Subject: camera crawler for 400 to 700 mm sewers

Hello,

We are a small workshop building sewer inspection sets to order, each for one contractor, about 60 a year. We need a tethered, wheeled camera crawler to go with our own cable reel.

It works in round pipes of 400 to 700 mm bore, often changing bore within a run. Up to 600 mm the camera should get within 25 mm of the pipe's axis; in 700 it may sit lower. It must look at the wall all round without unwinding, swing at least 90 degrees either way from straight ahead, and light what it sees. It should make 15 m/min and clear 60 mm stones.

It goes down on ropes through 600 mm manhole openings and is set level in the chamber, so keep it under 700 mm long, and under 16 kg without cable so that one person can lift it. Allow 280 N on the lifting point. It often drops the last 50 mm.

The reel gives 120 V DC, floating; the crawler may draw 220 W, with short peaks to 3 A. Our 100 m cable is 6 mm thick, aramid-reinforced, with two 0.75 mm² supply cores, an RS-485 pair and a balanced analogue video pair. At full length it drags about 75 N. A stuck crawler is hauled out by the cable or a rope at up to 1,500 N, from any angle. The camera end takes knocks of 200 N.

It must be IP68 to 10 m of water, and warn the operator of a leak before the electronics get wet.

Parts and labour should stay below 7,000 euros, with at most 5,000 euros of tooling in all. Contractors repair these themselves, so wearing parts should come from ordinary catalogues.

Regards,
Workshop manager

The designer's answer:

**What the round pipe dictates**

The pipe settles the outline, so I start there. Clearing 60 mm stones with a hull that reaches 30 mm below its axles needs wheels of more than 180 mm. I take 200 mm, which leaves 70 mm under the hull on flat ground. The wheels are 40 mm wide, 320 mm over the tyres, and coned outside so that they bed into the curve. In a 400 bore they touch on the cone at 158 mm diameter, and the pipe's axis lies 47 mm above the axles. In a 600 bore it lies 171 mm above them.

A fixed camera would be 62 mm off at both ends of that range, against 25 allowed, so the head has to rise. A telescopic mast would do it, but its sliding seal would draw silt in at every stroke. Parallel links need only rotary seals, and they keep the head level. With 126 mm between pins, swinging from 11 to 88 degrees, they lift the camera axis from 63 to 165 mm above the axles. Longer links would help in 700 mm pipes, but add to the lowered length almost millimetre for millimetre.

**Two motors in a narrow hull**

Grip limits the pull. With 14 kg and a wet friction of 0.6 it is 0.6 × 14 × 9.81 = 82 N, against 75 N of cable drag. That is thin, but more weight would eat into the 16 kg. So no wheel may be idle, and all four are driven.

Four motors would cost two more gearheads and bridges, and a wheel in silt would waste its share. I use one motor a side and join front and rear axles by a chain, so the wheel that grips can have the whole torque. The sides run at different speeds to steer by skidding.

A 32 mm gearmotor is 112 mm long, more than the hull's 90 mm width, so both lie lengthwise and turn the rear axles through 14:35 bevel gears. Each gives 4.4 N m, or 11 N m after the bevels; I count on 10. Two sides then push 2 × 10 / 0.1 = 200 N, well above grip. At 10 N m the bevel teeth carry 550 N at their mean radius of 18 mm. The chain is 04C on 16 teeth: even if one front wheel takes everything, it pulls 10 / 0.0163 = 614 N, against a breaking load of about 3,500 N. An acetal strip and rail guide it, and a set screw bends an acetal blade onto it to take up slack.

Each axle runs in a bearing in its carrier and one in a pedestal on the hull's middle line, 38 mm apart. I estimate a 50 mm drop at 620 N on one wheel. That acts 82 mm outside the carrier's bearing: 51 N m, about 155 MPa in a 15 mm shaft, and 1,340 N on the inner bearing. This is close to that bearing's static rating. The axles are stainless 420, which can be hardened where the seals run.

**Lifting and turning the head**

Head and lamps weigh about 2 kg, which asks 2 × 9.81 × 0.124 = 2.4 N m of the lift at its lowest. A 22 mm gearmotor of 1.2 N m drives a single-start worm and a bronze sector of 32 teeth to the turn. I rate it at 8 N m, which needs only 21 % efficiency. The worm's lead angle of 4.8 degrees lets it hold without a brake. A 200 N knock brings 27 N m with the head's weight, or about 140 MPa of bending in each 12 × 4 mm lower link if both share it.

Looking all round without unwinding rules out a coiled lead, so a twelve-way slip ring sits on the roll axis. The roll motor gives 0.3 × 46/18 = 0.77 N m before losses, and I count on 0.65, mainly to overcome two lip seals, whose drag is to be measured. The tilt motor gives 0.15 × 46/18 = 0.38, and I count on 0.3. Knocks must not reach these small gears, so both final gears are clamped by disc springs and slip, at about 1.1 and 0.45 N m. The spindle's bearings stand 18.5 mm apart; 200 N at the fork's nose puts 1,060 N on the rear one and 1,260 N on the front one, about half their static ratings.

Two 10 W halogen reflector bulbs light the pipe ahead, each behind a screwed bezel, so a contractor can change one. A ring of LEDs round the lens lights the wall when the camera looks sideways.

**Water, gas and the cable**

Ten metres of water is 1 bar. Every axle and the roll spindle have two lip seals rated for 10 bar, back to back with grease between them. Hull and head are separate rooms, each filled with nitrogen through its own valve and each with a pressure sensor, so a falling reading warns before water arrives, as long as the gas is kept above the water's pressure.

The cable's pull must not reach its plug. The sheath ends in a potted clamp on the rear wall, with a bell mouth of 18 mm radius, and a slack tail goes on to the plug. An upward or downward 1,500 N at the clamp's end, 46 mm out, puts about 1,260 N on each of the two far M5 screws, roughly a fifth of what a stainless one carries. An M8 eye bolt beside it lowers and levels the crawler, but it is rated at about 1,400 N in line and at less from an angle, too little for a haul. So the haul rope is shackled to a lug on the clamp, 9 mm thick and joined to its flange, neck and bell, with a hole for an 8 mm pin. A straight 1,500 N there, 24.5 mm off the axis, puts about 720 N on each of the two near screws. An upward one runs along the pin, so the shackle can't turn into it and the rope pulls at its bow; I allow 30 mm from pin to rope. With the bow behind the pin, that puts about 1,480 N on each lower screw, and a slanting pull up to 1,650 N on one, roughly a quarter of what it carries. With the bow outward, it puts up to 1,090 N across the screws near the lug, which it bends at about 150 MPa, a little over half its yield strength. The eye bolt still needs a tag that says it is for lowering only; the model has none.

The supply cores have 4.7 ohm there and back, so a 2.9 A peak loses 14 V. An isolated converter accepts that and makes 45 V. Boards and converter sit on an aluminium tray above the motors, which leads their heat into the hull. One lead leaves the deck and parts into three, each with an M8 plug, so that head and lamps come off without opening the hull. The head's lead lies in an S on the deck, which the lift draws out.

**Made sixty times a year**

The tooling limit rules out die castings and moulded housings. Housings are milled or turned from 6061, shafts are turned, links and chain strips are laser cut. The tyres need a mould, as they are vulcanised onto their discs, and the lead's splice a small one. Bevel gears and the throated worm sector are stock items finished by their seller, because special cutters for so few would never pay. Bearings, seals, chain and keys are catalogue sizes.

The hull fills from the bottom: chain strips and open chains, the motor plate, then the axle cartridges pushed in from the sides through their gears. Lift drive, tray, boards and lid follow, then head, bail and wheels. For service, with the bail and the upper links unpinned, four lid screws turned into jack threads lift the lid, and plugs on looped leads let it be laid aside.

**Against the email**

- Bores of 400 to 700: met. The raised head clears the crown of a 400 pipe by 46 mm.
- Camera within 25 mm of the axis: met, 16 mm high in 400 and 6 mm low in 600. In 700 it sits 61 mm low, as allowed.
- View: met in reach, with endless roll and 110 degrees of tilt each way; should the seals drag at more than 0.65 N m, the roll needs a stronger motor.
- Lighting: to be tested in a pipe.
- 15 m/min: met, 18 in a 400 pipe, where the wheels run on their cones, and up to 23 in larger ones.
- 60 mm stones: met, 70 mm.
- Length under 700: met, 619 mm over tyres and camera with the lift down; the cable's loop adds a few millimetres.
- 600 mm opening: met when it hangs by the rear eye bolt, nearly upright: under 500 mm across the corners.
- Under 16 kg: 14 kg estimated; to be weighed.
- 280 N on the bail: met, under 100 MPa in its rod, which yields at about 210. The eye bolt, rated at about 1,400 N in line, takes it while the crawler hangs upright. The bail's pins lie ahead of the mass centre, so on the bail alone the crawler hangs steeply nose-up. Levelling it needs the second rope, on the eye bolt.
- 50 mm drop: to be tested; the inner axle bearings are the weak spot. My 620 N must first be worked out from the tyre's give; if it comes out higher, the tyres need softer rubber or the pedestals larger bearings.
- 220 W: wheels 144 W and the 12 V loads 36 W, about 200 W through a converter of 90 % efficiency; to be tested. Peaks come to 2.9 A of the 3 A at the same assumed efficiency; if either limit is passed, the wheel bridges' current limit must come down.
- 75 N of cable drag: to be tested; 82 N of grip leaves little for slime. Ballast up to 16 kg would add 12 N; beyond that the tread must change.
- 1,500 N haul: by the cable, the screws hold, and the aramid's grip in the resin is to be tested. By the rope, met at the clamp's lug, where a pull from any angle draws on each screw with at most about 1,650 N, roughly a quarter of what it carries, if the shackle holds the rope within 30 mm of its pin. The eye bolt is not for hauling.
- 200 N knocks: from above or below, the links hold at 140 MPa against a yield of about 210, and the spindle's bearings at half their ratings. Still to be worked out are a sideways knock, which bends the links across their 4 mm, and the 27 N m on a lift drive rated at 8, of which only the sector's flanks are worked out, at 390 MPa; should either prove too much, the links must be thicker or the worm drive larger. Then to be tested as a whole.
- IP68 at 10 m and the leak warning: to be tested. The lamps are sealed rooms without a sensor, so a leak there gives no warning. That stays open: each needs a water probe, and cores for it in the lead.
- Catalogue wearing parts: met for bearings, seals, chains and bulbs; missed for tyres, which come bonded to their discs, and for gears, sprockets and chain guides, which are made or finished to order. I see no cheap way round this, so a question to you: can your workshop keep tyred wheels, gears, sprockets and guides in stock as spares for the contractors?
- 7,000 euros and the tooling limit: not costed; parts, labour and both moulds must be priced before release. Stock gears, two drive motors instead of four and few moulds serve both limits.

design.py (build123d, millimetres) builds the pieces and their assembly, and ends with product, the parts list, where each made piece names the folder of its shop programs. Its other words: bodies: what moves as one, the first standing still; joins: how the copies of a body hold; joints: a tree, each at 0 in the pose drawn; stops: copies that meet at the end of a range; loops: pins that close a linkage; couples: gears, screws, belts and cables; followers: pushed along until they touch; rolls: how it runs on the floor; cables: drawn only; order: each copy with the way it comes from, and how far; show: about six seconds of the product at work; along: threaded on before the wire is fixed; in_place: wound, tied or threaded where it sits; yearly: how many are made in a year; spec: the ratings, loads, sizes and flows of such a product; drives: what moves each axis; tools: tool points with their payload. Part 1 of 4:

FILE: design.py
"""Tethered sewer inspection crawler: four driven wheels, a parallel-link lift and a roll-and-tilt camera head."""
from functools import cache
from math import acos, asin, atan, atan2, cos, degrees, hypot, pi, radians, sin, tan

from build123d import *


# ---------------------------------------------------------------- standard sizes
PITCH = {1.6: 0.35, 2: 0.4, 2.5: 0.45, 3: 0.5, 4: 0.7, 5: 0.8, 6: 1, 8: 1.25}  # ISO 261, coarse
CLEARANCE = {1.6: 1.8, 2: 2.4, 2.5: 2.9, 3: 3.4, 4: 4.5, 5: 5.5, 6: 6.6}  # ISO 273
CAP_HEAD = {1.6: (3, 1.5), 2: (3.8, 1.5), 2.5: (4.5, 2), 3: (5.5, 2.5), 4: (7, 3), 5: (8.5, 4)}  # ISO 4762: head, key
COUNTERBORE = {1.6: 3.4, 2: 4.2, 3: 6, 4: 8, 5: 10}
CIRCLIP = {6: (0.7, 5.7, 0.8, 1.3, 2.7), 9: (1, 8.6, 1.1, 1.7, 3.3), 10: (1, 9.6, 1.1, 1.8, 3.3)}  # DIN 471: thickness, groove, slot, width, lug
BORE_CLIP = {22: (1, 23, 1.1, 2.5, 4.2), 30: (1.2, 31.4, 1.3, 3, 4.8)}  # DIN 472, likewise
E_CLIP = (12, 23, 1.3)  # DIN 6799: groove, outside, thickness
B708, B6200, B6901, B6902, B6903 = (8, 22, 7), (10, 30, 9), (12, 24, 6), (15, 28, 7), (17, 30, 7)  # ball bearings: bore, outside, width
MF128 = (8, 12, 3.5, 13.6, 0.8)  # a flanged one, with the flange's diameter and width
HK1416, AXK0619, AS0619 = (14, 20, 16), (6, 19, 2), (6, 19, 1)  # drawn cup needle bearing, thrust needle cage and its race washer, likewise
SEAL, SMALL_SEAL = (17, 26, 6), (8, 12, 4)  # lip seals; the first is rated for 10 bar, against 1.3 bar of warm gas or 1 bar of water
SEAL_WEB, SEAL_CONE_D, SEAL_CONE_ANGLE = (19, 1), 15, 20  # the web between two seals: hole, thickness; the shaft's lead-in, to DIN 3760
SEAL_CONE_L = (SEAL[0] - SEAL_CONE_D) / 2 / tan(radians(SEAL_CONE_ANGLE))
C18, C20 = (9.2, 18, 0.45, 1.05), (10.2, 20, 0.5, 1.15)  # DIN 2093 disc springs: bore, outside, thickness, free height
SLIP, RUN, PRESS = 0.02, 0.05, 0.03  # on the shaft's diameter
TIGHT = 0.01  # off the bore of a bearing that has a shoulder on one side only: N7
BACKLASH = 0.08  # of the module, on each gear
LEAD_IN, EDGE_BREAK = 0.5, 0.5

# ---------------------------------------------------------------- wheels; z runs outward from the wheel's inner face
WHEEL_D, WHEEL_W, WHEEL_IN = 200, 40, 120
RIM_D, DISH_D, DISH_R = 126, 116, 4
WEB = (11, 28)
HUB_Z, HUB_D = (2, 33), (30, 26)  # inner and outer boss
LUGS, LUG_W = 24, 8
CARCASS = [(182, 0), (182, 6), (140, 35), (RIM_D, WHEEL_W - 1)]
TREAD = [(WHEEL_D, 0), (WHEEL_D, 8), (158, 35), (134, WHEEL_W - 1), (RIM_D, WHEEL_W - 1)]
WHEEL_SEAT, WHEEL_KEY, WHEEL_SCREW = 15, (5, 25, 3), 6  # DIN 6885 key: width, length, depth in the shaft
HUB_WASHER = (15, 28, 2.5)  # spreads the wheel screw's force from the axle's shoulder over the hub

# ---------------------------------------------------------------- hull; z from the axles, y from the middle of the wheelbase
AXLE_Z = WHEEL_D / 2
CHAIN_PITCH, CHAIN_SPAN, SPROCKET_TEETH = 6.35, 44, 16  # ISO 606 chain 04C
WHEELBASE = CHAIN_SPAN * CHAIN_PITCH
AXLE_Y = WHEELBASE / 2
HULL_X, HULL_FRONT, HULL_REAR, HULL_CORNER = 45, -170, 190, 4
HULL_BOTTOM, HULL_TOP, DECK = -30, 39, 45
ROOM_X, ROOM_FRONT, ROOM_REAR, FLOOR, ROOM_CORNER = 37, -165, 170, -21, 10.5
PEDESTAL_X, PEDESTAL_L, PEDESTAL_TOP, PEDESTAL_HOLE = 7, 31, 21.5, 21
SUMP, SUMP_X, SUMP_CORNER = (17, 26, 2), 27.5, 6.2  # under each bevel wheel; it holds their grease
LID_SPIGOT, LID_RIM, LID_CORD, LID_GROOVE = 5.5, 6, 2, (1, 2.7, 1.6)  # groove: land, width, depth
LID_BRIDGE = (-62, -38)  # stays thick under the lugs
LID_RELIEFS, LID_RELIEF_DEEP, LID_CUTTER_R = [(58, 37, -17.5), (58, 20, 90)], 3.5, 4.5  # over the boards' plugs, wires and capacitors: width, length, y
LID_SCREW_X, LID_SCREW_Y, LID_SCREW_PITCH, LID_SCREW_ROWS = 40.5, -162, 49, 8
LID_SCREWS = [(s * LID_SCREW_X, LID_SCREW_Y + k * LID_SCREW_PITCH) for s in (1, -1) for k in range(LID_SCREW_ROWS)]
LID_JACKS = [(s * LID_SCREW_X, LID_SCREW_Y + k * LID_SCREW_PITCH) for s in (1, -1) for k in (0.5, LID_SCREW_ROWS - 1.5)]  # four lid screws turned in here lift the lid off
VALVE_Y, VALVE_THREAD = 159, (8, 1)
EYE_X, EYE_Z, EYE_SHANK, EYE_CENTRE = 25, 28, 13, 18  # DIN 580, M8
TETHER_D, CLAMP_Z, CLAMP_L, CLAMP_NECK, CLAMP_FLANGE = 6, -7, 46, 30, (68, 32, 7)  # flange: diameter, across its flats, thickness
CLAMP_SCREWS, CLAMP_THREAD = [(s * 26, t * 10) for s in (1, -1) for t in (1, -1)], (5, 9)  # thread: diameter, engaged length
CLAMP_LUG, CLAMP_SHACKLE = (33, 9, 8), (24.5, 24, 9)  # the haul rope's lug: reach from the axis, thickness, cut corner; its hole: x, z, diameter
CLAMP_BELL, CLAMP_POT = (44, 10, 3 * TETHER_D), (18, 26)  # the bell's diameter, its rim's length and its mouth's radius; the pot's diameter and floor
TAIL_Z, CORE_BEND = 14, 5  # the side hole for the plug's tail; the cores' bend between tether and tail
SPLICE_D, SPLICE_X, SPLICE_Y = 8, -4, (-43, -59)  # moulded onto the box's lead, where it parts into three
P_CLIP_BAND, P_CLIP_LEG = (10, 1.2), (12, 17, 4.4)  # band: width, thickness; leg: from the splice to its screw and to its end, hole
P_CLIP_SCREW = (SPLICE_X + P_CLIP_LEG[0], sum(SPLICE_Y) / 2)

# ---------------------------------------------------------------- axle cartridge; z runs outward from the hull's middle plane
CARRIER_D, CARRIER_FLANGE, CARRIER_NOSE_D = 52, 52, 34
CARRIER_END = 59  # the nose is as long as its two seals need
CARRIER_BORE, CARRIER_PCD, CARRIER_GROOVE = 35, 43, 41
AXLE_D, AXLE_BEARING, INNER_BEARING = SEAL[0], 38.5, 1
AXLE_PILOT = B6901[0] - SLIP  # slides into the pedestal's bearing by hand, since nothing can back that ring against a press
HULL_LIP = (25, AXLE_BEARING - 0.1)  # keeps the axle bearing in its carrier: hole, face
DRIVE_SEAT, DRIVE_KEY, DRIVE_HUB, DRIVE_START = 15, (5, 20, 3), 24, 15  # start: the inner face of the bevel wheel or the spacer
AXLE_SHIM, PINION_SHIM = (15, 21, 2), (6, 12, 0.5)  # DIN 988; picked at assembly to set the bevel mesh, the first from 1.5 to 2.5
CLIP_SHIM = (15, 21, 1)  # picked after them, from 0.2 to 1.8, to leave the axle 0.05 to 0.15 of end play
DRIVE_CLIP = DRIVE_START - CLIP_SHIM[2]
SPROCKET_BACK, CHAIN_X, SPROCKET_W, SPROCKET_TIP, CHAIN_ROLLER = 27.5, 32.2, 2.8, 35.5, 3.3
SPROCKET_PD, SPROCKET_END = CHAIN_PITCH / sin(pi / SPROCKET_TEETH), AXLE_BEARING - AXLE_SHIM[2]
BEVEL_MODULE, BEVEL_TEETH, BEVEL_FACE = 1.25, (14, 35), 8  # 1070 MPa on the flanks at 10 N m
MOTOR_X, MOTOR_BACK = 16.25, 50  # the second from the rear axle
MOTOR_Y, BOSS_L = AXLE_Y - MOTOR_BACK, 2
PINION_BACK = MOTOR_BACK - BOSS_L - PINION_SHIM[2] - 2 * AS0619[2] - AXK0619[2]
GEARHEAD_D, GEARHEAD_BOSS, GEARHEAD_PCD, DRIVE_MOTOR_L = 32, 20, 26, (44, 68)
DRIVE_SHAFT = (6, 21, 6)  # diameter, length, start of its flat
PLATE_T, PLATE_X, PLATE_SCREW_SEAT, PLATE_EAR = 26, 24, 9, (32.6, 5, 16)  # ear: x, half its height at the tip and at the root
PLATE_SCREWS, PLATE_DOWELS = [(0, PLATE_T / 2 + t * 5) for t in (1, -1)], [(s * 19, PLATE_T / 2) for s in (1, -1)]
PLATE_TRAY_SCREWS = [(s * MOTOR_X, 6) for s in (1, -1)]
DOWEL_D, DOWEL_L = 3, 8

# ---------------------------------------------------------------- chain guides: a strip under the lower run, a rail under the upper one, and a blade that presses it down
GUIDE_X, GUIDE_TAB_X, GUIDE_SCREW_X = (28.5, 36.8), 20, 24
STRIP_L, STRIP_T, STRIP_TAB, STRIP_SCREW_Y = 236, 1.5, 12, 45
RAIL_Y, RAIL_H, RAIL_LIP, RAIL_FOOT = (-30, 116), 26.4, (29, 3), (7, 27.5)  # lip: x, thickness; foot: length, x of its outer side
RAIL_SCREW_Y = PLATE_T - HK1416[2] - 2  # on the motor plate: its hole runs out between thrust bearing and needle bearing, off the cup's seat
BLADE_Y, BLADE_T, BLADE_TAB, BLADE_SCREW_Y = (-81, -2), 2, 20, (-17, -7)
TENSION_SCREW, TENSION_AT = (4, 16), (31.5, -68)  # 12 of its travel take up 3 of chain
STRIP_SCREWS = [(s * GUIDE_SCREW_X, t * STRIP_SCREW_Y) for s in (1, -1) for t in (1, -1)]
BLADE_SCREWS = [(s * GUIDE_SCREW_X, y) for s in (1, -1) for y in BLADE_SCREW_Y]
TENSION_SCREWS = [(s * TENSION_AT[0], TENSION_AT[1]) for s in (1, -1)]

# ---------------------------------------------------------------- lift
LINK_L, LINK_T, LIFT_ANGLE, LIFT_RANGE = 126, 4, 18, (11, 88)  # degrees above level
LOWER_PIVOT, UPPER_PIVOT = (-89, 26), (-63, 56)
LINK_END, LINK_HUB, LINK_BAR = 16, 19, 12
LINK_BUSH, LINK_GAP = (8, 10, 5.5, 15, 1), 0.1  # bore, outside, length, flange
PIN_HEAD, PIN_SHOULDER = (12, 4), 5.8
LUG_X, LUG_Y, LUG_TOP, LUG_SCREWS = (14, 26), (-70, -38), 62, (-53, -43)
BAIL_D, BAIL_X, BAIL_L, BAIL_BEND, BAIL_FLAT, BAIL_PIVOT = 9, 50, 78, 18, 16, (-50, 33)  # it hangs level between the bail's rope and the eye bolt's
BAIL_PIN, BAIL_SHOULDER, BAIL_HEAD = 8, 7.3, (12, 3.5)  # the shoulders leave the bent bail 1 of end play
BAIL_THREAD = (6, 0.5, 5.5)  # diameter, pitch, length
LIFT_SHAFT_D, LIFT_SQUARE, LIFT_BUSH, LIFT_GROOVE = 12, 9, (16, 20, 1), 40  # bush: outside, flange
WORM_MODULE, WORM_PD, WORM_L, WORM_NECK, WORM_X = 1.5, 18, 26, 12, 10.5  # single start, lead angle 4.8 degrees
WORM_CHAMFER = 3.5  # at both ends, to below the root, so that the thread runs out blunt
WORM_SHOULDER, WORM_SHIM, WORM_SEAT = 17, (8, 14, 0.2), (6, 2.5)  # the shim takes up the bearings' play; the gear's seat: diameter, flat
SECTOR_TEETH, SECTOR_D, SECTOR_W, SECTOR_HUB, SECTOR_PIN = 32, 52.5, 14, (20, 9), 5  # 215 MPa on the flanks at 8 N m, and 390 with 200 N on the head
SECTOR_SPAN = tuple(pitches * 360 / SECTOR_TEETH for pitches in (-3.5, 8.5))
WORM_CENTRES = (WORM_MODULE * SECTOR_TEETH + WORM_PD) / 2
WORM_Z = LOWER_PIVOT[1] - WORM_CENTRES
LIFT_MODULE, LIFT_TEETH, LIFT_FACE = 0.8, (31, 31), (28, 34)  # faces ahead of the worm's middle
LIFT_MOTOR_X = WORM_X - LIFT_MODULE * sum(LIFT_TEETH) / 2
LIFT_MOTOR_D, LIFT_MOTOR_BOSS, LIFT_MOTOR_PCD, LIFT_MOTOR_L, LIFT_MOTOR_SHAFT = 22, 12, 17, (36, 32), 4
FRAME_WALL, FRAME_X, FRAME_REAR, FRAME_TOP, FRAME_POST, FOOT_T = (16.5, 27), 27.5, 36, 6, 17, 2.5
FRAME_SLOT, FRAME_RIB, FRAME_RECESS = (20, 36), 9, (23, 4.5)  # the sector's slot; the top of the rib beside it; the recess for the motor's screws
FRAME_SCREWS, FOOT_SCREW, FRAME_DOWELS = [(24.5, t * 10) for t in (1, -1)], (0, 31.5), [(24, t * 20) for t in (1, -1)]
FRAME_TRAY_SCREWS = [(s * 24, sum(FRAME_WALL) / 2) for s in (1, -1)]

# ---------------------------------------------------------------- junction box, tray and boards
BOX_X, BOX_L, BOX_H, BOX_Y, BOX_BEVEL = 21, 44, 27, 16, (12, 7)
BOX_ROOM, BOX_PCD, BOX_RING, BOX_SOCKET_Z, BOX_GLAND_Z = (22, 23), 29, 36, 14, 11
SOCKET_THREAD, GLAND_THREAD, LEAD_D = (16, 1), (12, 1.5), 6
M8_SOCKET, M8_PLUG = (8, 1, 5, 3, 7), (10, 24)  # thread, pitch, length behind, flange, length ahead; diameter, length
TRAY_X, TRAY_Y, TRAY_T, TRAY_BOSS, TRAY_SLOT = 36, (-74, 165), 3, (8, 6.4), (36, 9, -35.5)
TRAY_NOTCH, TRAY_WINDOW = (18, 13), (10, 24, 25)  # for the sector; for each bevel wheel: width, length, x
TRAY_SCREWS = [(x, y0 + y) for y0, spots in ((LOWER_PIVOT[0], FRAME_TRAY_SCREWS), (MOTOR_Y, PLATE_TRAY_SCREWS)) for x, y in spots]
DRIVE_BOARD, CONTROL_BOARD, BOARD_EDGE, BOARD_T, DRIVE_BOARD_Y, CONTROL_BOARD_Y = (62, 76), (62, 50), 4, 1.6, 8, 75
BOARD_SCREWS = [(s * (size[0] / 2 - BOARD_EDGE), y + t * (size[1] / 2 - BOARD_EDGE))
                for size, y in ((DRIVE_BOARD, DRIVE_BOARD_Y), (CONTROL_BOARD, CONTROL_BOARD_Y)) for s in (1, -1) for t in (1, -1)]
HOT_CHIPS, GAP_PAD = {"bridge": (22.5, -12), "converter": (-17, 14)}, (14, 20)  # on the drive board
BULK_CAPACITORS, CAPACITOR_ROOM = [(-0.5, -13), (-14, -13), (22, 5), (-23, 2)], 14  # likewise; the last two have a pocket of their own in the lid
CONVERTER, CONVERTER_HOLES, CONVERTER_Y = (57.9, 61, 12.7), (48.3, 50.8), 133  # half brick
SUPPLY_AT, SUPPLY_PLUG, SUPPLY_LATCH = (-17, 8), (7, 4, 9, 7), (3, 0.6, 1, 0.5)  # x, z; width, height, length in and out; width, thickness, lift, barb
CONVERTER_SCREWS = [(s * CONVERTER_HOLES[0] / 2, t * CONVERTER_HOLES[1] / 2) for s in (1, -1) for t in (1, -1)]

# ---------------------------------------------------------------- head; z runs forward along the roll axis, y is up
HEAD_D, BARREL_L, BARREL_FLAT, BARREL_FLAT_L, UPPER_PIN = 72, 64, 26, 18, (17, 9)
BARREL_BORES = [(54, 56), (50, 20), (44, 15), (26, 7)]  # diameter, floor
BARREL_VALVE_Y = 18
LOWER_PIN = (UPPER_PIN[0] - UPPER_PIVOT[1] + LOWER_PIVOT[1], UPPER_PIN[1] + UPPER_PIVOT[0] - LOWER_PIVOT[0])
YOKE_Z, YOKE_R, YOKE_TOP, YOKE_SCREWS, RING_D, RING_Z = (26, 61), 47, -4, (34, 52), 48, 44
LAMP_X, LAMP_Y, LAMP_SCREW_ANGLE = 61, -11, 55
LAMP_D, LAMP_L, LAMP_BEZEL, LAMP_GLASS, LAMP_WINDOW = 38, 55, (42, 37, 57), (34, 3), 30  # bezel: diameter, from, to
LAMP_ROOM, LAMP_THREAD_Z, SOCKET_SCREWS = (28, 12), 44, 12
CASE_L, CASE_X, CASE_BOTTOM, CASE_SPIGOT = 53, 28, -37, 8
CASE_SCREWS = [(s * 19, t * 25) for s in (1, -1) for t in (1, -1)]
CASE_ROOM, CASE_STEP, CASE_FLOOR, GEAR_ROOMS = 49, 1, 9, (31.5, 16)  # round the roll gear and its pinion
CASE_BEARINGS, SPACER_BORE = (13, 32.5), 27  # 200 N on the fork's nose put 1060 N on the 6200 and 1260 N on the 6903, half their static ratings
HEAD_MODULE, HEAD_TEETH, PINION_W = 0.5, (18, 46), 3.5
HEAD_CENTRES = HEAD_MODULE * sum(HEAD_TEETH) / 2
ROLL_PLATE, ROLL_POSTS, ROLL_SCREW, ROLL_POST_L = (48, 3), [(-18, 6), (18, 6)], (0, 19), 25
ROLL_DOWELS, HOME_AT, HOME_SWITCH, HOME_WALL, MAGNET = [(s * 12, 15) for s in (1, -1)], (-17.5, -10), (6.5, 30), 1, (4, 2)
ROLL_MOTOR_D, ROLL_MOTOR_SCREWS, ROLL_GEAR_Z, ROLL_HUB = 16, 11, (4, 8.5), 16
SLIP_RING_D, SLIP_RING_SCREWS, ROTOR_D, ROTOR_HOSE = 12.5, 18, 5, (7, 1, 8)  # the hose: outside, from, to
CLUTCH_SQUEEZE = 0.45  # each disc spring sits so much flatter than its free height
SPINDLE_BORE, SPINDLE_SEAT, SPINDLE_FLANGE, SPINDLE_NOSE = 6, B6200[0], (33, 4), (12, 10)
SPINDLE_SCREWS = [(s * 6.5, t * 11) for s in (1, -1) for t in (1, -1)]
GAS_WAY, PLATE_GAS_AT, SPINDLE_NECK, FORK_GAS_Z = 1.5, (0, 11), 5, 14  # three holes lead the nitrogen past the slip ring to fork and camera
FORK_GAP, FORK_X, FORK_H, FORK_SLOT, TILT_Z, TILT_RANGE = 1, 23, 38, (16, 31), 61, 110
FORK_POCKET, TILT_MOTOR_X, TILT_MOTOR_SCREWS, TILT_SCREW_SUNK = (16, 11, 29), 17.5, 9, 2.1
IDLER_Z = TILT_Z - HEAD_MODULE * HEAD_TEETH[1]
TILT_MOTOR_Z = IDLER_Z - HEAD_CENTRES
COVER_T, COVER_R = 7, 5
COVER_SCREWS = [(t * 16.3, z) for z in (26, 55) for t in (1, -1)]
COVER_ROOM, COVER_SEAT, COVER_CORD, COVER_GROOVE = (24.8, 5.7), 1.6, 1, (26, 28.6, 0.75)  # groove: inside, outside, depth
STOP_R, STOP_PIN, STOP_SLOT, STOP_PLATE = 8.7, (2.5, 6), 2.8, (19, 1)  # the tilt's end stop
TILT_GEAR_X, TILT_GEAR_SEAT, TILT_RECESS = (25, 27.5), 9, (18.4, 1.3)
TRUNNION_SEAT, TRUNNION_PLAY, TRUNNION_PULLERS, CONNECTOR, CONNECTOR_Z = 6, 0.2, (4, 5), (12, 7, 3.2), 40  # pullers: each trunnion's thread
CHEEK_BORE = MF128[1] + SLIP  # each trunnion's bearing slides in, so that no force passes its balls
CAMERA_D, CAMERA_Z, CAMERA_FLAT, BEZEL_Z, CAMERA_WINDOW = 30, (-14, 19), 14, (12, 22.5), 20  # z from the tilt axis
CAMERA_ROOM, CAMERA_THREAD, CAMERA_GLASS, MODULE_D, MODULE_Z = (20.5, -9), (27, 0.75), (24, 2.5), 14, (-11.5, 10)
LEAD_BORE, SLEEVE_WALL, TRUNNION_SLEEVE, SPINDLE_SLEEVE = 4, 0.5, (8.5, 24.5), (-9, 11)  # sleeves: from, to
LED_BOARD, LED_SCREWS, HEAD_BOARD_D = (19.5, 6.6, 1), 11, 46
LENS_D, LENS_SLEEVE_D = 6.4, 7.6

TOP, FOOT = (Align.CENTER, Align.CENTER, Align.MAX), (Align.CENTER, Align.CENTER, Align.MIN)
SIDES = (1, -1)  # left, right


# ================================================================ features
def at(origin, z=(0, 0, 1), x=None):
    return Location(Plane(origin, x_dir=x, z_dir=z))


def half_section(*corners):
    """Half a turned section from (diameter, z) corners; a third number chamfers that corner."""
    points, plain = [], [Vector(c[0] / 2, c[1]) for c in corners]
    for k, (corner, here) in enumerate(zip(corners, plain)):
        ends = (plain[k - 1], plain[(k + 1) % len(plain)])
        points += [here + (end - here).normalized() * corner[2] for end in ends] if len(corner) > 2 else [here]
    return Plane.XZ * Face(Wire.make_polygon(points))


def bore(d, depth):
    Cylinder(d / 2, depth, align=TOP, mode=Mode.SUBTRACT)


def lead_in(d, size=LEAD_IN):
    Cone(d / 2, d / 2 + size, size, align=TOP, mode=Mode.SUBTRACT)


def tapped(d, engaged, pitch=None):
    """A blind thread: tapped 1.5 pitches past the screw's tip, and drilled 1.5 more."""
    pitch = pitch or PITCH[d]
    bore(d, engaged + 1.5 * pitch)
    bore(d - pitch, engaged + 3 * pitch)


def countersunk(d, depth):
    bore(CLEARANCE[d], depth)
    lead_in(d, 0.62 * d)


def counterbored(d, sunk, depth):
    bore(CLEARANCE[d], depth)
    bore(COUNTERBORE[d], sunk)


def dowel_hole(depth, d=DOWEL_D):
    bore(d, depth)
    bore(d - 0.2, depth + 0.5)


def keyway(key, seat):
    """The DIN 6885 keyway of a hub, along +x."""
    reach = seat / 2 - key[2] + key[0] + 0.3
    return Pos(reach / 2, 0) * Face.make_rect(reach, key[0])


def d_section(d, flat):
    """A round with one flat toward +x."""
    y = (d * d / 4 - flat * flat) ** 0.5
    return Face(Wire([Edge.make_three_point_arc((flat, y), (-d / 2, 0), (flat, -y)), Edge.make_line((flat, -y), (flat, y))]))


def polar(r, angle):
    return Vector(r * cos(angle), r * sin(angle))


def half_tooth(r, module, teeth):
    """Half the angle that a 20 degree involute tooth takes at radius r."""
    involute, base = lambda a: tan(a) - a, module * teeth / 2 * cos(radians(20))
    return (pi / 2 - BACKLASH) / teeth + involute(radians(20)) - involute(acos(min(base / r, 1)))


def gear_section(module, teeth):
    """Involute teeth, the first one on +x."""
    root, tip = module * (teeth / 2 - 1.25), module * (teeth / 2 + 1)
    start, edges = max(root, module * teeth / 2 * cos(radians(20))), []
    radii = [start + (tip - start) * (k / 4) ** 1.5 for k in range(5)]
    for k in range(teeth):
        a, step = 2 * pi * k / teeth, 2 * pi / teeth
        up, down = ([polar(r, a + s * half_tooth(r, module, teeth)) for r in radii] for s in (-1, 1))
        foot = half_tooth(start, module, teeth)
        edges += [Edge.make_spline(up), Edge.make_three_point_arc(up[-1], polar(tip, a), down[-1]), Edge.make_spline(down[::-1]),
                  Edge.make_three_point_arc(polar(root, a + foot), polar(root, a + step / 2), polar(root, a + step - foot))]
        if start > root:
            edges += [Edge.make_line(polar(root, a - foot), up[0]), Edge.make_line(down[0], polar(root, a + foot))]
    return Face(Wire(edges))


def room_section(inset, y0=ROOM_FRONT, y1=ROOM_REAR):
    """The outline of the hull's room, drawn in by inset."""
    with BuildSketch(mode=Mode.PRIVATE) as room:
        with Locations((0, (y0 + y1) / 2)):
            RectangleRounded(2 * (ROOM_X - inset), y1 - y0 - 2 * inset, ROOM_CORNER - inset)
    return room.face()


def cheek_section():
    """The fork from the side: x forward, y up."""
    with BuildSketch(mode=Mode.PRIVATE) as cheek:
        Rectangle(TILT_Z, FORK_H, align=(Align.MIN, Align.CENTER))
        with Locations((TILT_Z, 0)):
            Circle(FORK_H / 2)
    return cheek.face()


def train_section(width):
    """A slot round the tilt's gear train."""
    with BuildSketch(mode=Mode.PRIVATE) as train:
        with Locations(((TILT_MOTOR_Z + TILT_Z) / 2, 0)):
            SlotCenterToCenter(TILT_Z - TILT_MOTOR_Z, width)
    return train.face()


def square_of(pcd):
    return [tuple(polar(pcd / 2, radians(a)))[:2] for a in (45, 135, 225, 315)]


# ================================================================ hull
def make_hull():
    middle, length = (HULL_FRONT + HULL_REAR) / 2, HULL_REAR - HULL_FRONT
    with BuildPart() as hull:
        with BuildSketch(Plane.XY.offset(HULL_BOTTOM)):
            with Locations((0, middle)):
                RectangleRounded(2 * HULL_X, length, HULL_CORNER)
        extrude(amount=HULL_TOP - HULL_BOTTOM)
        chamfer(hull.edges().group_by(Axis.Z)[0], 1)
        extrude(Pos(0, 0, HULL_TOP) * room_section(0), FLOOR - HULL_TOP, dir=(0, 0, 1), mode=Mode.SUBTRACT)
        chamfer(hull.faces().sort_by(Axis.Z)[-1].inner_wires()[0].edges(), 0.8)  # leads the lid's O-ring in
        # pedestals for the axles' inner bearings; the front one grows out of the wall
        with BuildSketch(Plane.XY.offset(FLOOR)) as pedestals:
            with Locations((0, AXLE_Y)):
                RectangleRounded(2 * PEDESTAL_X, PEDESTAL_L, 2)
            with Locations((0, PEDESTAL_L / 2 - AXLE_Y)):
                RectangleRounded(2 * PEDESTAL_X, 2 * PEDESTAL_L - 10, 2, align=(Align.CENTER, Align.MAX))
            with Locations((0, ROOM_FRONT)):
                Rectangle(2 * (PEDESTAL_X + ROOM_CORNER), 2 * ROOM_CORNER)
            with Locations([(s * (PEDESTAL_X + ROOM_CORNER), ROOM_FRONT + ROOM_CORNER) for s in SIDES]):
                Circle(ROOM_CORNER, mode=Mode.SUBTRACT)
            add(room_section(-1), mode=Mode.INTERSECT)
        extrude(amount=PEDESTAL_TOP - FLOOR)
        with BuildSketch(Plane.XY.offset(FLOOR)):
            with Locations([(s * SUMP_X, AXLE_Y) for s in SIDES]):
                RectangleRounded(*SUMP[:2], SUMP_CORNER)
        extrude(amount=-SUMP[2], mode=Mode.SUBTRACT)
        for s in SIDES:
            for y in (AXLE_Y, -AXLE_Y):
                with Locations(at((s * HULL_X, y, 0), (s, 0, 0), (0, 0, 1))):
                    bore(CARRIER_BORE, HULL_X - HULL_LIP[1])
                    lead_in(CARRIER_BORE, 0.8)
                    bore(HULL_LIP[0], HULL_X - ROOM_X + 1)
                    bore(B6901[1] - TIGHT, HULL_X - INNER_BEARING)
                    bore(PEDESTAL_HOLE, HULL_X + 1)
                    with Locations(square_of(CARRIER_PCD)):
                        tapped(3, 5)
                with Locations(at((s * PEDESTAL_X, y, 0), (s, 0, 0))):
                    lead_in(B6901[1] - TIGHT, 0.3)
            with Locations(at((s * HULL_X, *LOWER_PIVOT), (s, 0, 0))):
                bore(LIFT_BUSH[0], HULL_X - ROOM_X + 1)
                lead_in(LIFT_BUSH[0], 0.3)
            with Locations(at((s * HULL_X, *BAIL_PIVOT), (s, 0, 0))):
                tapped(BAIL_THREAD[0], BAIL_THREAD[2], BAIL_THREAD[1])
        with Locations([(x, y, HULL_TOP) for x, y in LID_SCREWS]):
            tapped(3, 6)
        with Locations([(x, y, FLOOR) for x, y in STRIP_SCREWS], [(x, LOWER_PIVOT[0] + y, FLOOR) for x, y in (*FRAME_SCREWS, FOOT_SCREW)]):
            tapped(3, 5.5)
        with Locations([(x, MOTOR_Y + y, FLOOR) for x, y in PLATE_SCREWS]):
            tapped(4, 5)
        with Locations([(x, MOTOR_Y + y, FLOOR) for x, y in PLATE_DOWELS], [(x, LOWER_PIVOT[0] + y, FLOOR) for x, y in FRAME_DOWELS]):
            dowel_hole(DOWEL_L / 2)
        with Locations(at((EYE_X, HULL_REAR, EYE_Z), (0, 1, 0))):
            tapped(8, EYE_SHANK)
        with Locations([at((x, HULL_REAR, CLAMP_Z + z), (0, 1, 0)) for x, z in CLAMP_SCREWS]):
            tapped(*CLAMP_THREAD)
    return hull.part


def make_lid():
    """z = 0 is the face that lies on the hull."""
    thick, (land, width, deep) = DECK - HULL_TOP, LID_GROOVE
    with BuildPart() as lid:
        with BuildSketch():
            with Locations((0, (HULL_FRONT + HULL_REAR) / 2)):
                RectangleRounded(2 * HULL_X, HULL_REAR - HULL_FRONT, HULL_CORNER)
        extrude(amount=thick)
        chamfer(lid.edges().group_by(Axis.Z)[-1], 0.8)
        extrude(room_section(0.1), LID_SPIGOT, dir=(0, 0, -1))
        chamfer(lid.edges().group_by(Axis.Z)[0], LEAD_IN)
        with BuildSketch(Plane.XY.offset(-land)):  # O-ring groove
            add(room_section(0))
            add(room_section(deep), mode=Mode.SUBTRACT)
        extrude(amount=-width, mode=Mode.SUBTRACT)
        with BuildSketch():  # headroom over the lift's sector and the boards
            add(room_section(LID_RIM, y1=LID_BRIDGE[0] + LID_RIM))
            add(room_section(LID_RIM, y0=LID_BRIDGE[1] - LID_RIM))
            with Locations([(s * (TENSION_AT[0] - 2), TENSION_AT[1]) for s in SIDES]):
                Circle(LID_CUTTER_R)
        extrude(amount=-LID_SPIGOT, mode=Mode.SUBTRACT)
        with BuildSketch():
            for wide, long, y in LID_RELIEFS:
                with Locations((0, y)):
                    RectangleRounded(wide, long, LID_CUTTER_R)
            with Locations([(x, DRIVE_BOARD_Y + y) for x, y in BULK_CAPACITORS[2:]]):
                Circle(CAPACITOR_ROOM / 2)
        extrude(amount=LID_RELIEF_DEEP, mode=Mode.SUBTRACT)
        with Locations([(x, y, thick) for x, y in LID_SCREWS]):
            countersunk(3, thick)
        with Locations([(x, y, thick) for x, y in LID_JACKS]):
            bore(3, thick)
        with Locations([(s * sum(LUG_X) / 2, y, thick) for s in SIDES for y in LUG_SCREWS]):
            tapped(4, 6)
        with Locations((*P_CLIP_SCREW, thick)):
            tapped(4, 6.6)
        with Locations((0, BOX_Y, thick)):
            bore(BOX_ROOM[0], thick)  # cable way
        with Locations([at((x, BOX_Y + y, 0), (0, 0, -1)) for x, y in square_of(BOX_PCD)]):
            countersunk(3, thick)
        with Locations((0, VALVE_Y, thick)):
            bore(VALVE_THREAD[0], thick)
    return lid.part


def make_junction_box():
    with BuildPart() as box:
        Box(2 * BOX_X, BOX_L, BOX_H, align=FOOT)
        with BuildSketch(Plane.YZ):
            Polygon((-BOX_L / 2, BOX_H - BOX_BEVEL[1]), (BOX_BEVEL[0] - BOX_L / 2, BOX_H), (-BOX_L / 2, BOX_H), align=None)
        extrude(amount=BOX_X, both=True, mode=Mode.SUBTRACT)
        with BuildSketch():  # O-ring groove
            Circle(BOX_RING / 2 + 1.85)
            Circle(BOX_RING / 2 - 0.25, mode=Mode.SUBTRACT)
        extrude(amount=1.1, mode=Mode.SUBTRACT)
        with Locations(at((0, 0, 0), (0, 0, -1))):
            bore(*BOX_ROOM)
            with Locations(square_of(BOX_PCD)):
                tapped(3, 6)
        with Locations(at((0, BOX_L / 2, BOX_SOCKET_Z), (0, 1, 0))):
            tapped(SOCKET_THREAD[0], 6, SOCKET_THREAD[1])
            bore(SOCKET_THREAD[0] - SOCKET_THREAD[1], BOX_L / 2)
        with Locations(at((0, -BOX_L / 2, BOX_GLAND_Z), (0, -1, 0))):
            tapped(GLAND_THREAD[0], 6, GLAND_THREAD[1])
            bore(GLAND_THREAD[0] - GLAND_THREAD[1], BOX_L / 2)
    return box.part


def make_tether_clamp():
    """Takes the tether's whole pull, from any side, over its bell mouth, and a haul rope's at its lug. The tether's sheath ends in the pot, where its aramid is fanned out in resin
    and its cores are jointed to those of a sheathed tail, which is potted with them and runs from the side hole in a slack loop to the plug."""
    (flange, flats, thick), (bell, rim, mouth), (pot, floor), hole = CLAMP_FLANGE, CLAMP_BELL, CLAMP_POT, TETHER_D + 0.2
    with BuildPart() as clamp:
        revolve(half_section((pot, 0), (flange, 0), (flange, thick, LEAD_IN), (CLAMP_NECK, thick), (CLAMP_NECK, CLAMP_L - rim), (bell, CLAMP_L - rim),
                             (bell, CLAMP_L, 0.8), (hole, CLAMP_L), (hole, floor), (pot, floor)), Axis.Z)
        fillet(clamp.edges().group_by(Axis.Z)[-1].sort_by(SortBy.RADIUS)[0], mouth)
        with Locations([(0, t * flats, 0) for t in SIDES]):
            Box(flange, flats, thick, align=FOOT, mode=Mode.SUBTRACT)
        (reach, wide, cut), (hole_x, hole_z, hole_d), root, end = CLAMP_LUG, CLAMP_SHACKLE, CLAMP_NECK / 2 - 3, CLAMP_L - rim
        with BuildSketch(Plane.XZ):  # the lug joins flange, neck and bell
            Polygon((root, thick), (reach, thick), (reach, end - cut), (reach - cut, end), (root, end), align=None)
        extrude(amount=wide / 2, both=True)
        with Locations(at((hole_x, wide / 2, hole_z), (0, 1, 0))):
            bore(hole_d, wide)
        with Locations([(x, y, thick) for x, y in CLAMP_SCREWS]):
            bore(CLEARANCE[CLAMP_THREAD[0]], thick)
        with Locations(at((-CLAMP_NECK / 2, 0, TAIL_Z), (-1, 0, 0))):
            bore(hole, CLAMP_NECK / 2)
            lead_in(hole, 1)
    return clamp.part


def make_tether_potting():
    """Fills the pot round the ends of both sheaths and the cores between them."""
    (pot, floor), sheath_end = CLAMP_POT, TAIL_Z + CORE_BEND
    with BuildPart() as resin:
        Cylinder(pot / 2, floor, align=FOOT)
        with Locations((0, 0, floor)):
            bore(TETHER_D, floor - sheath_end)
        with Locations(at((-pot / 2, 0, TAIL_Z), (-1, 0, 0))):
            bore(TETHER_D, pot / 2 - CORE_BEND)
        with BuildSketch(Plane.XY.offset(sheath_end)):
            Circle(2)
        revolve(axis=Axis((-CORE_BEND, 0, sheath_end), (0, 1, 0)), revolution_arc=90, mode=Mode.SUBTRACT)
    return resin.part


def make_tray():
    """Carries the boards and the converter, leads their heat through motor plate, lift frame and pedestal into the hull, and keeps the grease from them."""
    with BuildPart() as tray:
        with BuildSketch():
            with Locations((0, sum(TRAY_Y) / 2)):
                RectangleRounded(2 * TRAY_X, TRAY_Y[1] - TRAY_Y[0], 6)
            with Locations((0, TRAY_SLOT[2])):
                SlotOverall(*TRAY_SLOT[:2], mode=Mode.SUBTRACT)
            with Locations((WORM_X, TRAY_Y[0])):
                RectangleRounded(TRAY_NOTCH[0], 2 * TRAY_NOTCH[1], 4.2, mode=Mode.SUBTRACT)
            with Locations([(s * TRAY_WINDOW[2], AXLE_Y) for s in SIDES]):
                SlotOverall(TRAY_WINDOW[1], TRAY_WINDOW[0], rotation=90, mode=Mode.SUBTRACT)
        extrude(amount=TRAY_T)
        with Locations(BOARD_SCREWS):
            Cylinder(TRAY_BOSS[0] / 2, TRAY_BOSS[1], align=FOOT)
        with Locations(BOARD_SCREWS + BLADE_SCREWS):
            Hole(3 / 2)
        with Locations(TENSION_SCREWS):
            Hole(TENSION_SCREW[0] / 2)
        with Locations([(x, y, TRAY_T) for x, y in TRAY_SCREWS], [at((x, CONVERTER_Y + y, 0), (0, 0, -1)) for x, y in CONVERTER_SCREWS]):
            countersunk(3, TRAY_T)
    return tray.part


def main_board(size):
    with BuildPart() as board:
        with BuildSketch():
            Rectangle(*size)
            with GridLocations(size[0] - 2 * BOARD_EDGE, size[1] - 2 * BOARD_EDGE, 2, 2):
                Circle(3.2 / 2, mode=Mode.SUBTRACT)
        extrude(amount=BOARD_T)
    return board.part


def make_drive_board():
    return main_board(DRIVE_BOARD)


def make_control_board():
    return main_board(CONTROL_BOARD)


# ================================================================ wheels and their drive
def make_tyre():
    with BuildPart() as tyre:
        revolve(half_section((RIM_D, 0), *TREAD), Axis.Z)
        with BuildSketch():
            Circle(RIM_D / 2 + 1)
            with PolarLocations(WHEEL_D / 3, LUGS):
                Rectangle(WHEEL_D / 2, LUG_W)
        extrude(amount=WHEEL_W, mode=Mode.INTERSECT)
        revolve(half_section((RIM_D, 0), *CARCASS), Axis.Z)
    return tyre.part


def make_wheel_disc():
    with BuildPart() as disc:
        revolve(half_section((WHEEL_SEAT, HUB_Z[0], LEAD_IN), (HUB_D[0], HUB_Z[0], EDGE_BREAK), (HUB_D[0], WEB[0]), (DISH_D, WEB[0]), (DISH_D, 0, EDGE_BREAK), (RIM_D, 0),
                             (RIM_D, WHEEL_W, LEAD_IN), (DISH_D, WHEEL_W, EDGE_BREAK), (DISH_D, WEB[1]), (HUB_D[1], WEB[1]), (HUB_D[1], HUB_Z[1], EDGE_BREAK),
                             (WHEEL_SEAT, HUB_Z[1])), Axis.Z)
        fillet([e for e in disc.edges().filter_by(GeomType.CIRCLE) if round(e.center().Z) in WEB], DISH_R)
        extrude(keyway(WHEEL_KEY, WHEEL_SEAT), WHEEL_W, mode=Mode.SUBTRACT)
    return disc.part


def make_axle():
    """The seal track and the cone that leads the lips onto it are ground. Its shoulder bears inward on the pedestal's bearing, and its clip outward, through shims and gears, on the carrier's."""
    groove, end = DRIVE_CLIP - E_CLIP[2] - 0.05, WHEEL_IN + HUB_Z[1] - 0.5
    seat, tip, step = DRIVE_SEAT - SLIP, WHEEL_SEAT - SLIP, INNER_BEARING + B6901[2]
    with BuildPart() as axle:
        revolve(half_section((0, INNER_BEARING), (AXLE_PILOT, INNER_BEARING, LEAD_IN), (AXLE_PILOT, step), (seat, step, 0.3),
                             (seat, groove), (E_CLIP[0], groove), (E_CLIP[0], DRIVE_CLIP), (seat, DRIVE_CLIP),
                             (seat, AXLE_BEARING), (B6902[0], AXLE_BEARING), (SEAL_CONE_D, AXLE_CONE),
                             (AXLE_D, AXLE_TRACK[0]), (AXLE_D, AXLE_TRACK[1]), (tip, AXLE_TRACK[1]), (tip, end, LEAD_IN), (0, end)), Axis.Z)
        for key, d, z in ((DRIVE_KEY, DRIVE_SEAT, DRIVE_KEY_Z), (WHEEL_KEY, WHEEL_SEAT, WHEEL_KEY_Z)):
            with BuildSketch(Plane((d / 2 - key[2], 0, z), (0, 0, 1), (1, 0, 0))):
                SlotOverall(key[1], key[0])
            extrude(amount=key[0], mode=Mode.SUBTRACT)
        with Locations((0, 0, end)):
            tapped(WHEEL_SCREW, 14)
    return axle.part


DRIVE_KEY_Z, WHEEL_KEY_Z = DRIVE_START + 1 + DRIVE_KEY[1] / 2, WHEEL_IN + sum(HUB_Z) / 2
AXLE_CONE = AXLE_BEARING + B6902[2]
AXLE_TRACK = (AXLE_CONE + SEAL_CONE_L, WHEEL_IN + HUB_Z[0] - HUB_WASHER[2])
WEB_Z = (CARRIER_END - SEAL[2] - SEAL_WEB[1], CARRIER_END - SEAL[2])


def make_bearing_carrier():
    """Two seals sit back to back against its web, with grease between them: the outer lip faces the water, the inner one the gas."""
    spigot, hole = CARRIER_BORE - RUN, SEAL_WEB[0]
    with BuildPart() as carrier:
        revolve(half_section((B6902[1], AXLE_BEARING, 0.3), (spigot, AXLE_BEARING, LEAD_IN),
                             (spigot, CARRIER_GROOVE), (CARRIER_BORE - 2.3, CARRIER_GROOVE), (CARRIER_BORE - 2.3, CARRIER_GROOVE + 2), (spigot, CARRIER_GROOVE + 2),
                             (spigot, HULL_X), (CARRIER_D, HULL_X), (CARRIER_D, CARRIER_FLANGE, 0.8), (CARRIER_NOSE_D, CARRIER_FLANGE),
                             (CARRIER_NOSE_D, CARRIER_END, 0.8), (SEAL[1], CARRIER_END, LEAD_IN), (SEAL[1], WEB_Z[1]), (hole, WEB_Z[1]), (hole, WEB_Z[0]), (SEAL[1], WEB_Z[0]),
                             (SEAL[1], AXLE_CONE, 0.3), (B6902[1], AXLE_CONE)), Axis.Z)
        with Locations([(x, y, CARRIER_FLANGE) for x, y in square_of(CARRIER_PCD)]):
            countersunk(3, CARRIER_FLANGE - HULL_X)
    return carrier.part


def make_sprocket():
    """ISO 606 teeth, a roller seat on +x."""
    seat, flank = CHAIN_ROLLER / 2 + 0.08, radians(65)
    foot, way = Vector(-cos(flank), sin(flank)) * seat, Vector(sin(flank), cos(flank)) * 2.6
    with BuildPart() as sprocket:
        with BuildSketch(Plane.XY.offset(CHAIN_X - SPROCKET_W / 2)):
            Circle(SPROCKET_TIP / 2)
            with PolarLocations(SPROCKET_PD / 2, SPROCKET_TEETH):
                Circle(seat, mode=Mode.SUBTRACT)
                Polygon((foot.X, -foot.Y), (foot.X + way.X, -foot.Y - way.Y), foot + way, foot, align=None, mode=Mode.SUBTRACT)
        extrude(amount=SPROCKET_W)
        revolve(half_section((0, SPROCKET_BACK), (DRIVE_HUB, SPROCKET_BACK), (DRIVE_HUB, SPROCKET_END), (0, SPROCKET_END)), Axis.Z)
        with Locations((0, 0, SPROCKET_END)):
            bore(DRIVE_SEAT, SPROCKET_END)
            lead_in(DRIVE_SEAT, 0.3)
        extrude(keyway(DRIVE_KEY, DRIVE_SEAT), AXLE_BEARING, mode=Mode.SUBTRACT)
    return sprocket.part


def make_axle_spacer():
    """Takes the bevel wheel's place on a front axle."""
    with BuildPart() as spacer:
        revolve(half_section((DRIVE_SEAT, DRIVE_START), (DRIVE_HUB, DRIVE_START), (DRIVE_HUB, SPROCKET_BACK, 0.3), (DRIVE_SEAT, SPROCKET_BACK, 0.3)), Axis.Z)
        extrude(keyway(DRIVE_KEY, DRIVE_SEAT), AXLE_BEARING, mode=Mode.SUBTRACT)
    return spacer.part


def make_motor_plate():
    """Carries both gearheads, and a needle bearing close behind each pinion's teeth. The origin lies between the gearheads' faces."""
    reach, tip, root = PLATE_EAR
    with BuildPart() as plate:
        with BuildSketch(Plane.XZ) as upright:
            with Locations((0, FLOOR)):
                Rectangle(2 * PLATE_X, PEDESTAL_TOP - FLOOR, align=(Align.CENTER, Align.MIN))
            ear = [(PLATE_X, -root), (reach, -tip), (reach, tip), (PLATE_X, root)]
            Polygon(*ear, *[(-x, -z) for x, z in ear], align=None)
            fillet([v for v in upright.vertices() if abs(abs(v.Y) - root) < 0.01], 6.2)
        extrude(amount=-PLATE_T)
        with Locations([at((s * MOTOR_X, 0, 0), (0, -1, 0), (1, 0, 0)) for s in SIDES]):
            bore(HK1416[1] - PRESS, PLATE_T)
            lead_in(HK1416[1] - PRESS, 0.3)
            with Locations(square_of(GEARHEAD_PCD)):
                bore(CLEARANCE[3], PLATE_T)
        with Locations([(x, y, PEDESTAL_TOP) for x, y in PLATE_SCREWS]):
            counterbored(4, PEDESTAL_TOP - PLATE_SCREW_SEAT, PEDESTAL_TOP - FLOOR)
        with Locations([at((x, y, FLOOR), (0, 0, -1)) for x, y in PLATE_DOWELS]):
            dowel_hole(DOWEL_L / 2 + 0.5, DOWEL_D + RUN)
        with Locations([(x, y, PEDESTAL_TOP) for x, y in PLATE_TRAY_SCREWS]):
            tapped(3, 5)
        with Locations([at((s * reach, RAIL_SCREW_Y, 0), (s, 0, 0)) for s in SIDES]):
            tapped(3, 4)
            bore(3 - PITCH[3], reach - MOTOR_X)
    return plate.part


def make_chain_strip():
    """Lies between the chain's lower run and the floor."""
    with BuildPart() as strip:
        with BuildSketch():
            with Locations((sum(GUIDE_X) / 2, 0)):
                RectangleRounded(GUIDE_X[1] - GUIDE_X[0], STRIP_L, 3)
            with Locations([(GUIDE_TAB_X, t * STRIP_SCREW_Y) for t in SIDES]):
                RectangleRounded(GUIDE_X[1] - GUIDE_TAB_X - 1, STRIP_TAB, 2, align=(Align.MIN, Align.CENTER))
            with Locations(STRIP_SCREWS[:2]):
                Circle(CLEARANCE[3] / 2, mode=Mode.SUBTRACT)
        extrude(amount=STRIP_T)
    return strip.part


def make_chain_rail():
    """Arches over the gearmotor and carries the chain's upper run; its foot stands on the floor, either way up. x runs back, z outward."""
    (start, end), (lip_x, lip), (foot, foot_x) = RAIL_Y, RAIL_LIP, RAIL_FOOT
    with BuildPart() as rail:
        with BuildSketch(Plane.XY.offset(foot_x)):
            with Locations((start, 0)):
                RectangleRounded(end - start, RAIL_H, 4, align=(Align.MIN, Align.CENTER))
        extrude(amount=GUIDE_X[1] - foot_x)
        with Locations((start + foot, 0, lip_x)):
            Box(end - start, 2 * RAIL_H, lip_x, align=(Align.MIN, Align.CENTER, Align.MAX), mode=Mode.SUBTRACT)
        with BuildSketch(Plane.XY.offset(lip_x)):
            with Locations((start + foot, 0)):
                RectangleRounded(end - start, RAIL_H - 2 * lip, 3.2, align=(Align.MIN, Align.CENTER))
        extrude(amount=PLATE_EAR[0] - lip_x, mode=Mode.SUBTRACT)
        with Locations((start, 0, GUIDE_TAB_X)):
            Box(foot, -2 * FLOOR, foot_x - GUIDE_TAB_X, align=(Align.MIN, Align.CENTER, Align.MIN))
        with Locations((MOTOR_Y + RAIL_SCREW_Y, 0, GUIDE_X[1])):
            countersunk(3, GUIDE_X[1])
    return rail.part

def make_tension_blade():
    """A set screw in the tray bends it down onto the chain, between the rail and the front sprocket."""
    with BuildPart() as blade:
        with BuildSketch():
            with Locations((sum(GUIDE_X) / 2, sum(BLADE_Y) / 2)):
                RectangleRounded(GUIDE_X[1] - GUIDE_X[0], BLADE_Y[1] - BLADE_Y[0], 4)
            with Locations((GUIDE_TAB_X, BLADE_Y[1])):
                RectangleRounded(GUIDE_X[1] - GUIDE_TAB_X, BLADE_TAB, 2, align=(Align.MIN, Align.MAX))
            with Locations(BLADE_SCREWS[:2]):
                Circle(CLEARANCE[3] / 2, mode=Mode.SUBTRACT)
        extrude(amount=BLADE_T)
    return blade.part


# ================================================================ lift
def make_lift_frame():
    """A block with a bore for the gearmotor and one for the worm, which runs in it in grease. The origin lies on the hull's middle plane, level with the worm's middle."""
    (near, far), clip, seat = FRAME_WALL, BORE_CLIP[B708[1]], B708[1] - TIGHT
    left, right = (WORM_X + t * FRAME_SLOT[0] / 2 for t in SIDES)
    with BuildPart() as frame:
        with Locations((-FRAME_X, -far, FLOOR)):
            Box(2 * FRAME_X, far + FRAME_REAR, FOOT_T, align=Align.MIN)
            Box(2 * FRAME_X, 2 * far, FRAME_TOP - FLOOR, align=Align.MIN)
            Box(FRAME_X + right, far - near, FRAME_POST - FLOOR, align=Align.MIN)  # for the angle sensor
        with Locations((left, -far, FLOOR)):
            Box(FRAME_X - left, 2 * far, FRAME_RIB - FLOOR, align=Align.MIN)
        for start, end in ((-FRAME_X, right), (left, FRAME_X)):  # under the tray
            with Locations((start, near, FLOOR)):
                Box(end - start, far - near, PEDESTAL_TOP - FLOOR, align=Align.MIN)
        with BuildSketch(Plane.XY.offset(FRAME_TOP)):
            with Locations((WORM_X, 0)):
                RectangleRounded(*FRAME_SLOT, 4.2)
        extrude(amount=WORM_Z - FRAME_TOP, mode=Mode.SUBTRACT)
        for t in SIDES:
            with Locations(at((WORM_X, t * far, WORM_Z), (0, t, 0))):
                bore(seat, far)
                lead_in(seat, 0.3)
            with Locations(at((WORM_X, t * (WORM_BEARING + clip[0]), WORM_Z), (0, t, 0))):
                bore(clip[1], clip[2])
        with Locations(at((LIFT_MOTOR_X, far, WORM_Z), (0, 1, 0))):
            bore(LIFT_MOTOR_D + 0.4, far + near)
        with Locations(at((LIFT_MOTOR_X, -far, WORM_Z), (0, -1, 0), (1, 0, 0))):
            bore(*FRAME_RECESS)
            bore(LIFT_MOTOR_BOSS, far - near)
            with Locations(square_of(LIFT_MOTOR_PCD)):
                bore(CLEARANCE[2.5], far - near)
        with Locations([(x, y, FRAME_RIB) for x, y in (*FRAME_SCREWS, FOOT_SCREW)]):
            bore(CLEARANCE[3], FRAME_RIB - FLOOR)
        with Locations([at((x, y, FLOOR), (0, 0, -1)) for x, y in FRAME_DOWELS]):
            dowel_hole(DOWEL_L / 2 + 0.5, DOWEL_D + RUN)
        with Locations((LIFT_MOTOR_X, -(near + far) / 2, FRAME_POST), [(x, y, PEDESTAL_TOP) for x, y in FRAME_TRAY_SCREWS]):
            tapped(3, 5.5)
    return frame.part


WORM_BEARING = WORM_SHOULDER + B708[2]  # outer face of each bearing, from the worm's middle


def make_worm():
    """Right-hand worm on its shaft, whose shoulders pass the thrust to the bearings; +z points forward, and a groove passes +x at z = 0."""
    clip, lead, journal, seat = CIRCLIP[WORM_SEAT[0]], pi * WORM_MODULE, B708[0] + TIGHT, WORM_SEAT[0] - SLIP  # journals m5
    tip, root, rear, (step, face) = WORM_PD + 2 * WORM_MODULE, WORM_PD - 2.5 * WORM_MODULE, WORM_SHIM[2] - WORM_SHOULDER, LIFT_FACE
    gap = lambda d: lead / 4 + (d - WORM_PD) / 2 * tan(radians(20))
    groove = half_section((root, -gap(root)), (tip + 0.4, -gap(tip + 0.4)), (tip + 0.4, gap(tip + 0.4)), (root, gap(root)))
    turn = Solid.sweep(groove, Edge.make_helix(lead, lead, WORM_PD / 2), is_frenet=True)
    with BuildPart() as worm:
        revolve(half_section((0, -WORM_BEARING), (journal, -WORM_BEARING, 0.3), (journal, rear), (WORM_NECK, rear), (WORM_NECK, -WORM_L / 2), (tip, -WORM_L / 2, WORM_CHAMFER),
                             (tip, WORM_L / 2, WORM_CHAMFER), (WORM_NECK, WORM_L / 2), (WORM_NECK, WORM_SHOULDER), (journal, WORM_SHOULDER), (journal, step, 0.3), (seat, step),
                             (seat, face), (clip[1], face), (clip[1], face + clip[2]), (seat, face + clip[2]), (seat, face + 2, 0.3), (0, face + 2)), Axis.Z)
        for k in range(-4, 3):
            add(Pos(0, 0, (k + 0.25) * lead) * Rot(0, 0, 90) * turn, mode=Mode.SUBTRACT)
        with Locations((WORM_SEAT[1] - SLIP, 0, step)):
            Box(2, journal, face, align=(Align.MIN, Align.CENTER, Align.MIN), mode=Mode.SUBTRACT)  # the gear drives by this flat
    return worm.part


def worm_gap(z):
    """The gap that the worm's thread rolls out of its wheel in the plane z, near +x."""
    lead, pitch_r, slant, flanks = pi * WORM_MODULE, WORM_MODULE * SECTOR_TEETH / 2, tan(radians(20)), []
    root = WORM_CENTRES - ((WORM_PD / 2 + 1.2 * WORM_MODULE) ** 2 - z * z) ** 0.5
    for side in SIDES:
        points = []
        for share in (0, 0.07, 0.25, 0.5, 0.75, 1):
            x = root + share * (SECTOR_D / 2 - root)
            depth, r = WORM_CENTRES - x, hypot(WORM_CENTRES - x, z)
            y = side * (lead / 4 + BACKLASH * WORM_MODULE / 2 - (r - WORM_PD / 2) * slant) + WORM_MODULE / 2 * atan2(z, depth)
            touch = (pitch_r - x) / (side * slant * depth / r + WORM_MODULE / 2 * z / r ** 2) if share else 0  # where its normal meets the pitch point
            points.append(Vector(x, touch, z).rotate(Axis.Z, degrees((y - touch) / pitch_r)))
        flanks.append(points)
    left, right = flanks
    return Face(Wire([Edge.make_spline(left), Edge.make_line(left[-1], right[-1]), Edge.make_spline(right[::-1]), Edge.make_line(right[0], left[0])]))


def make_sector():
    """Part of a throated bronze wheel, whose teeth wrap the worm and bear on it in lines; the tooth on +x stands in the worm."""
    (hub, hub_l), (first, last), step = SECTOR_HUB, SECTOR_SPAN, 360 / SECTOR_TEETH
    gap = loft([worm_gap(k * (SECTOR_W + 0.4) / 6) for k in range(-3, 4)])
    with BuildPart() as sector:
        with BuildSketch(Plane.XZ):
            Rectangle(SECTOR_D / 2, SECTOR_W, align=(Align.MIN, Align.CENTER))
            with Locations((WORM_CENTRES, 0)):
                Circle(WORM_PD / 2 - WORM_MODULE, mode=Mode.SUBTRACT)
        revolve(axis=Axis.Z)
        with BuildSketch() as kept:
            Polygon((0, 0), *[polar(SECTOR_D, radians(a)) for a in (first, (first + last) / 2, last)], align=None)
            Circle(hub / 2)
            fillet([v for v in kept.vertices() if abs(hypot(v.X, v.Y) - hub / 2) < 0.01], 3.2)
        extrude(amount=SECTOR_W, both=True, mode=Mode.INTERSECT)
        for k in range(round((last - first) / step) + 1):
            add(Rot(0, 0, first + k * step) * gap, mode=Mode.SUBTRACT)
        Cylinder(hub / 2, SECTOR_W / 2 + hub_l, align=FOOT)
        Hole(LIFT_SHAFT_D / 2)
        with Locations((0, 0, SECTOR_W / 2 + hub_l)):
            lead_in(LIFT_SHAFT_D, 0.3)
        with Locations(at((hub / 2, 0, (SECTOR_W + hub_l) / 2), (1, 0, 0))):
            bore(SECTOR_PIN, hub)
    return sector.part


LOWER_LINK_X, UPPER_LINK_X = HULL_X + LINK_GAP + LINK_BUSH[4], BARREL_FLAT + LINK_GAP + LINK_BUSH[4]
SECTOR_PIN_X = WORM_X + (SECTOR_W + SECTOR_HUB[1]) / 2


def make_lift_shaft():
    d, end, root = LIFT_SHAFT_D - RUN, LOWER_LINK_X + LINK_T - 0.2, LIFT_SHAFT_D - 2.3
    half = [(d, LIFT_GROOVE), (root, LIFT_GROOVE), (root, LIFT_GROOVE + 2), (d, LIFT_GROOVE + 2), (d, end, 0.3), (0, end)]
    with BuildPart() as shaft:
        revolve(half_section(*[(c[0], -c[1], *c[2:]) for c in half[::-1]], *half), Axis.Z)
        for s in SIDES:
            with BuildSketch(Plane.XY.offset(s * LOWER_LINK_X)):  # squares for the links
                Circle(LIFT_SHAFT_D)
                Rectangle(LIFT_SQUARE - RUN, LIFT_SQUARE - RUN, rotation=-LIFT_ANGLE, mode=Mode.SUBTRACT)
            extrude(amount=s * LINK_T, mode=Mode.SUBTRACT)
            with Locations(at((0, 0, s * end), (0, 0, s))):
                tapped(5, 8.6)
        with Locations(at((LIFT_SHAFT_D / 2, 0, SECTOR_PIN_X), (1, 0, 0))):
            bore(SECTOR_PIN, LIFT_SHAFT_D)
    return shaft.part


def make_lift_bush():
    outside, flange, thick = LIFT_BUSH
    with BuildPart() as bush:
        revolve(half_section((LIFT_SHAFT_D, ROOM_X, LEAD_IN), (outside + PRESS, ROOM_X, LEAD_IN), (outside + PRESS, HULL_X), (flange, HULL_X),
                             (flange, HULL_X + thick), (LIFT_SHAFT_D, HULL_X + thick, LEAD_IN)), Axis.Z)
    return bush.part


def make_lift_pinion():
    """Driven by the flat on the lift motor's shaft, and kept by retaining compound."""
    with BuildPart() as gear:
        extrude(Pos(0, 0, LIFT_FACE[0]) * gear_section(LIFT_MODULE, LIFT_TEETH[0]), LIFT_FACE[1] - LIFT_FACE[0], dir=(0, 0, 1))
        extrude(d_section(*LIFT_PINION_BORE), LIFT_FACE[1], dir=(0, 0, 1), mode=Mode.SUBTRACT)
    return gear.part
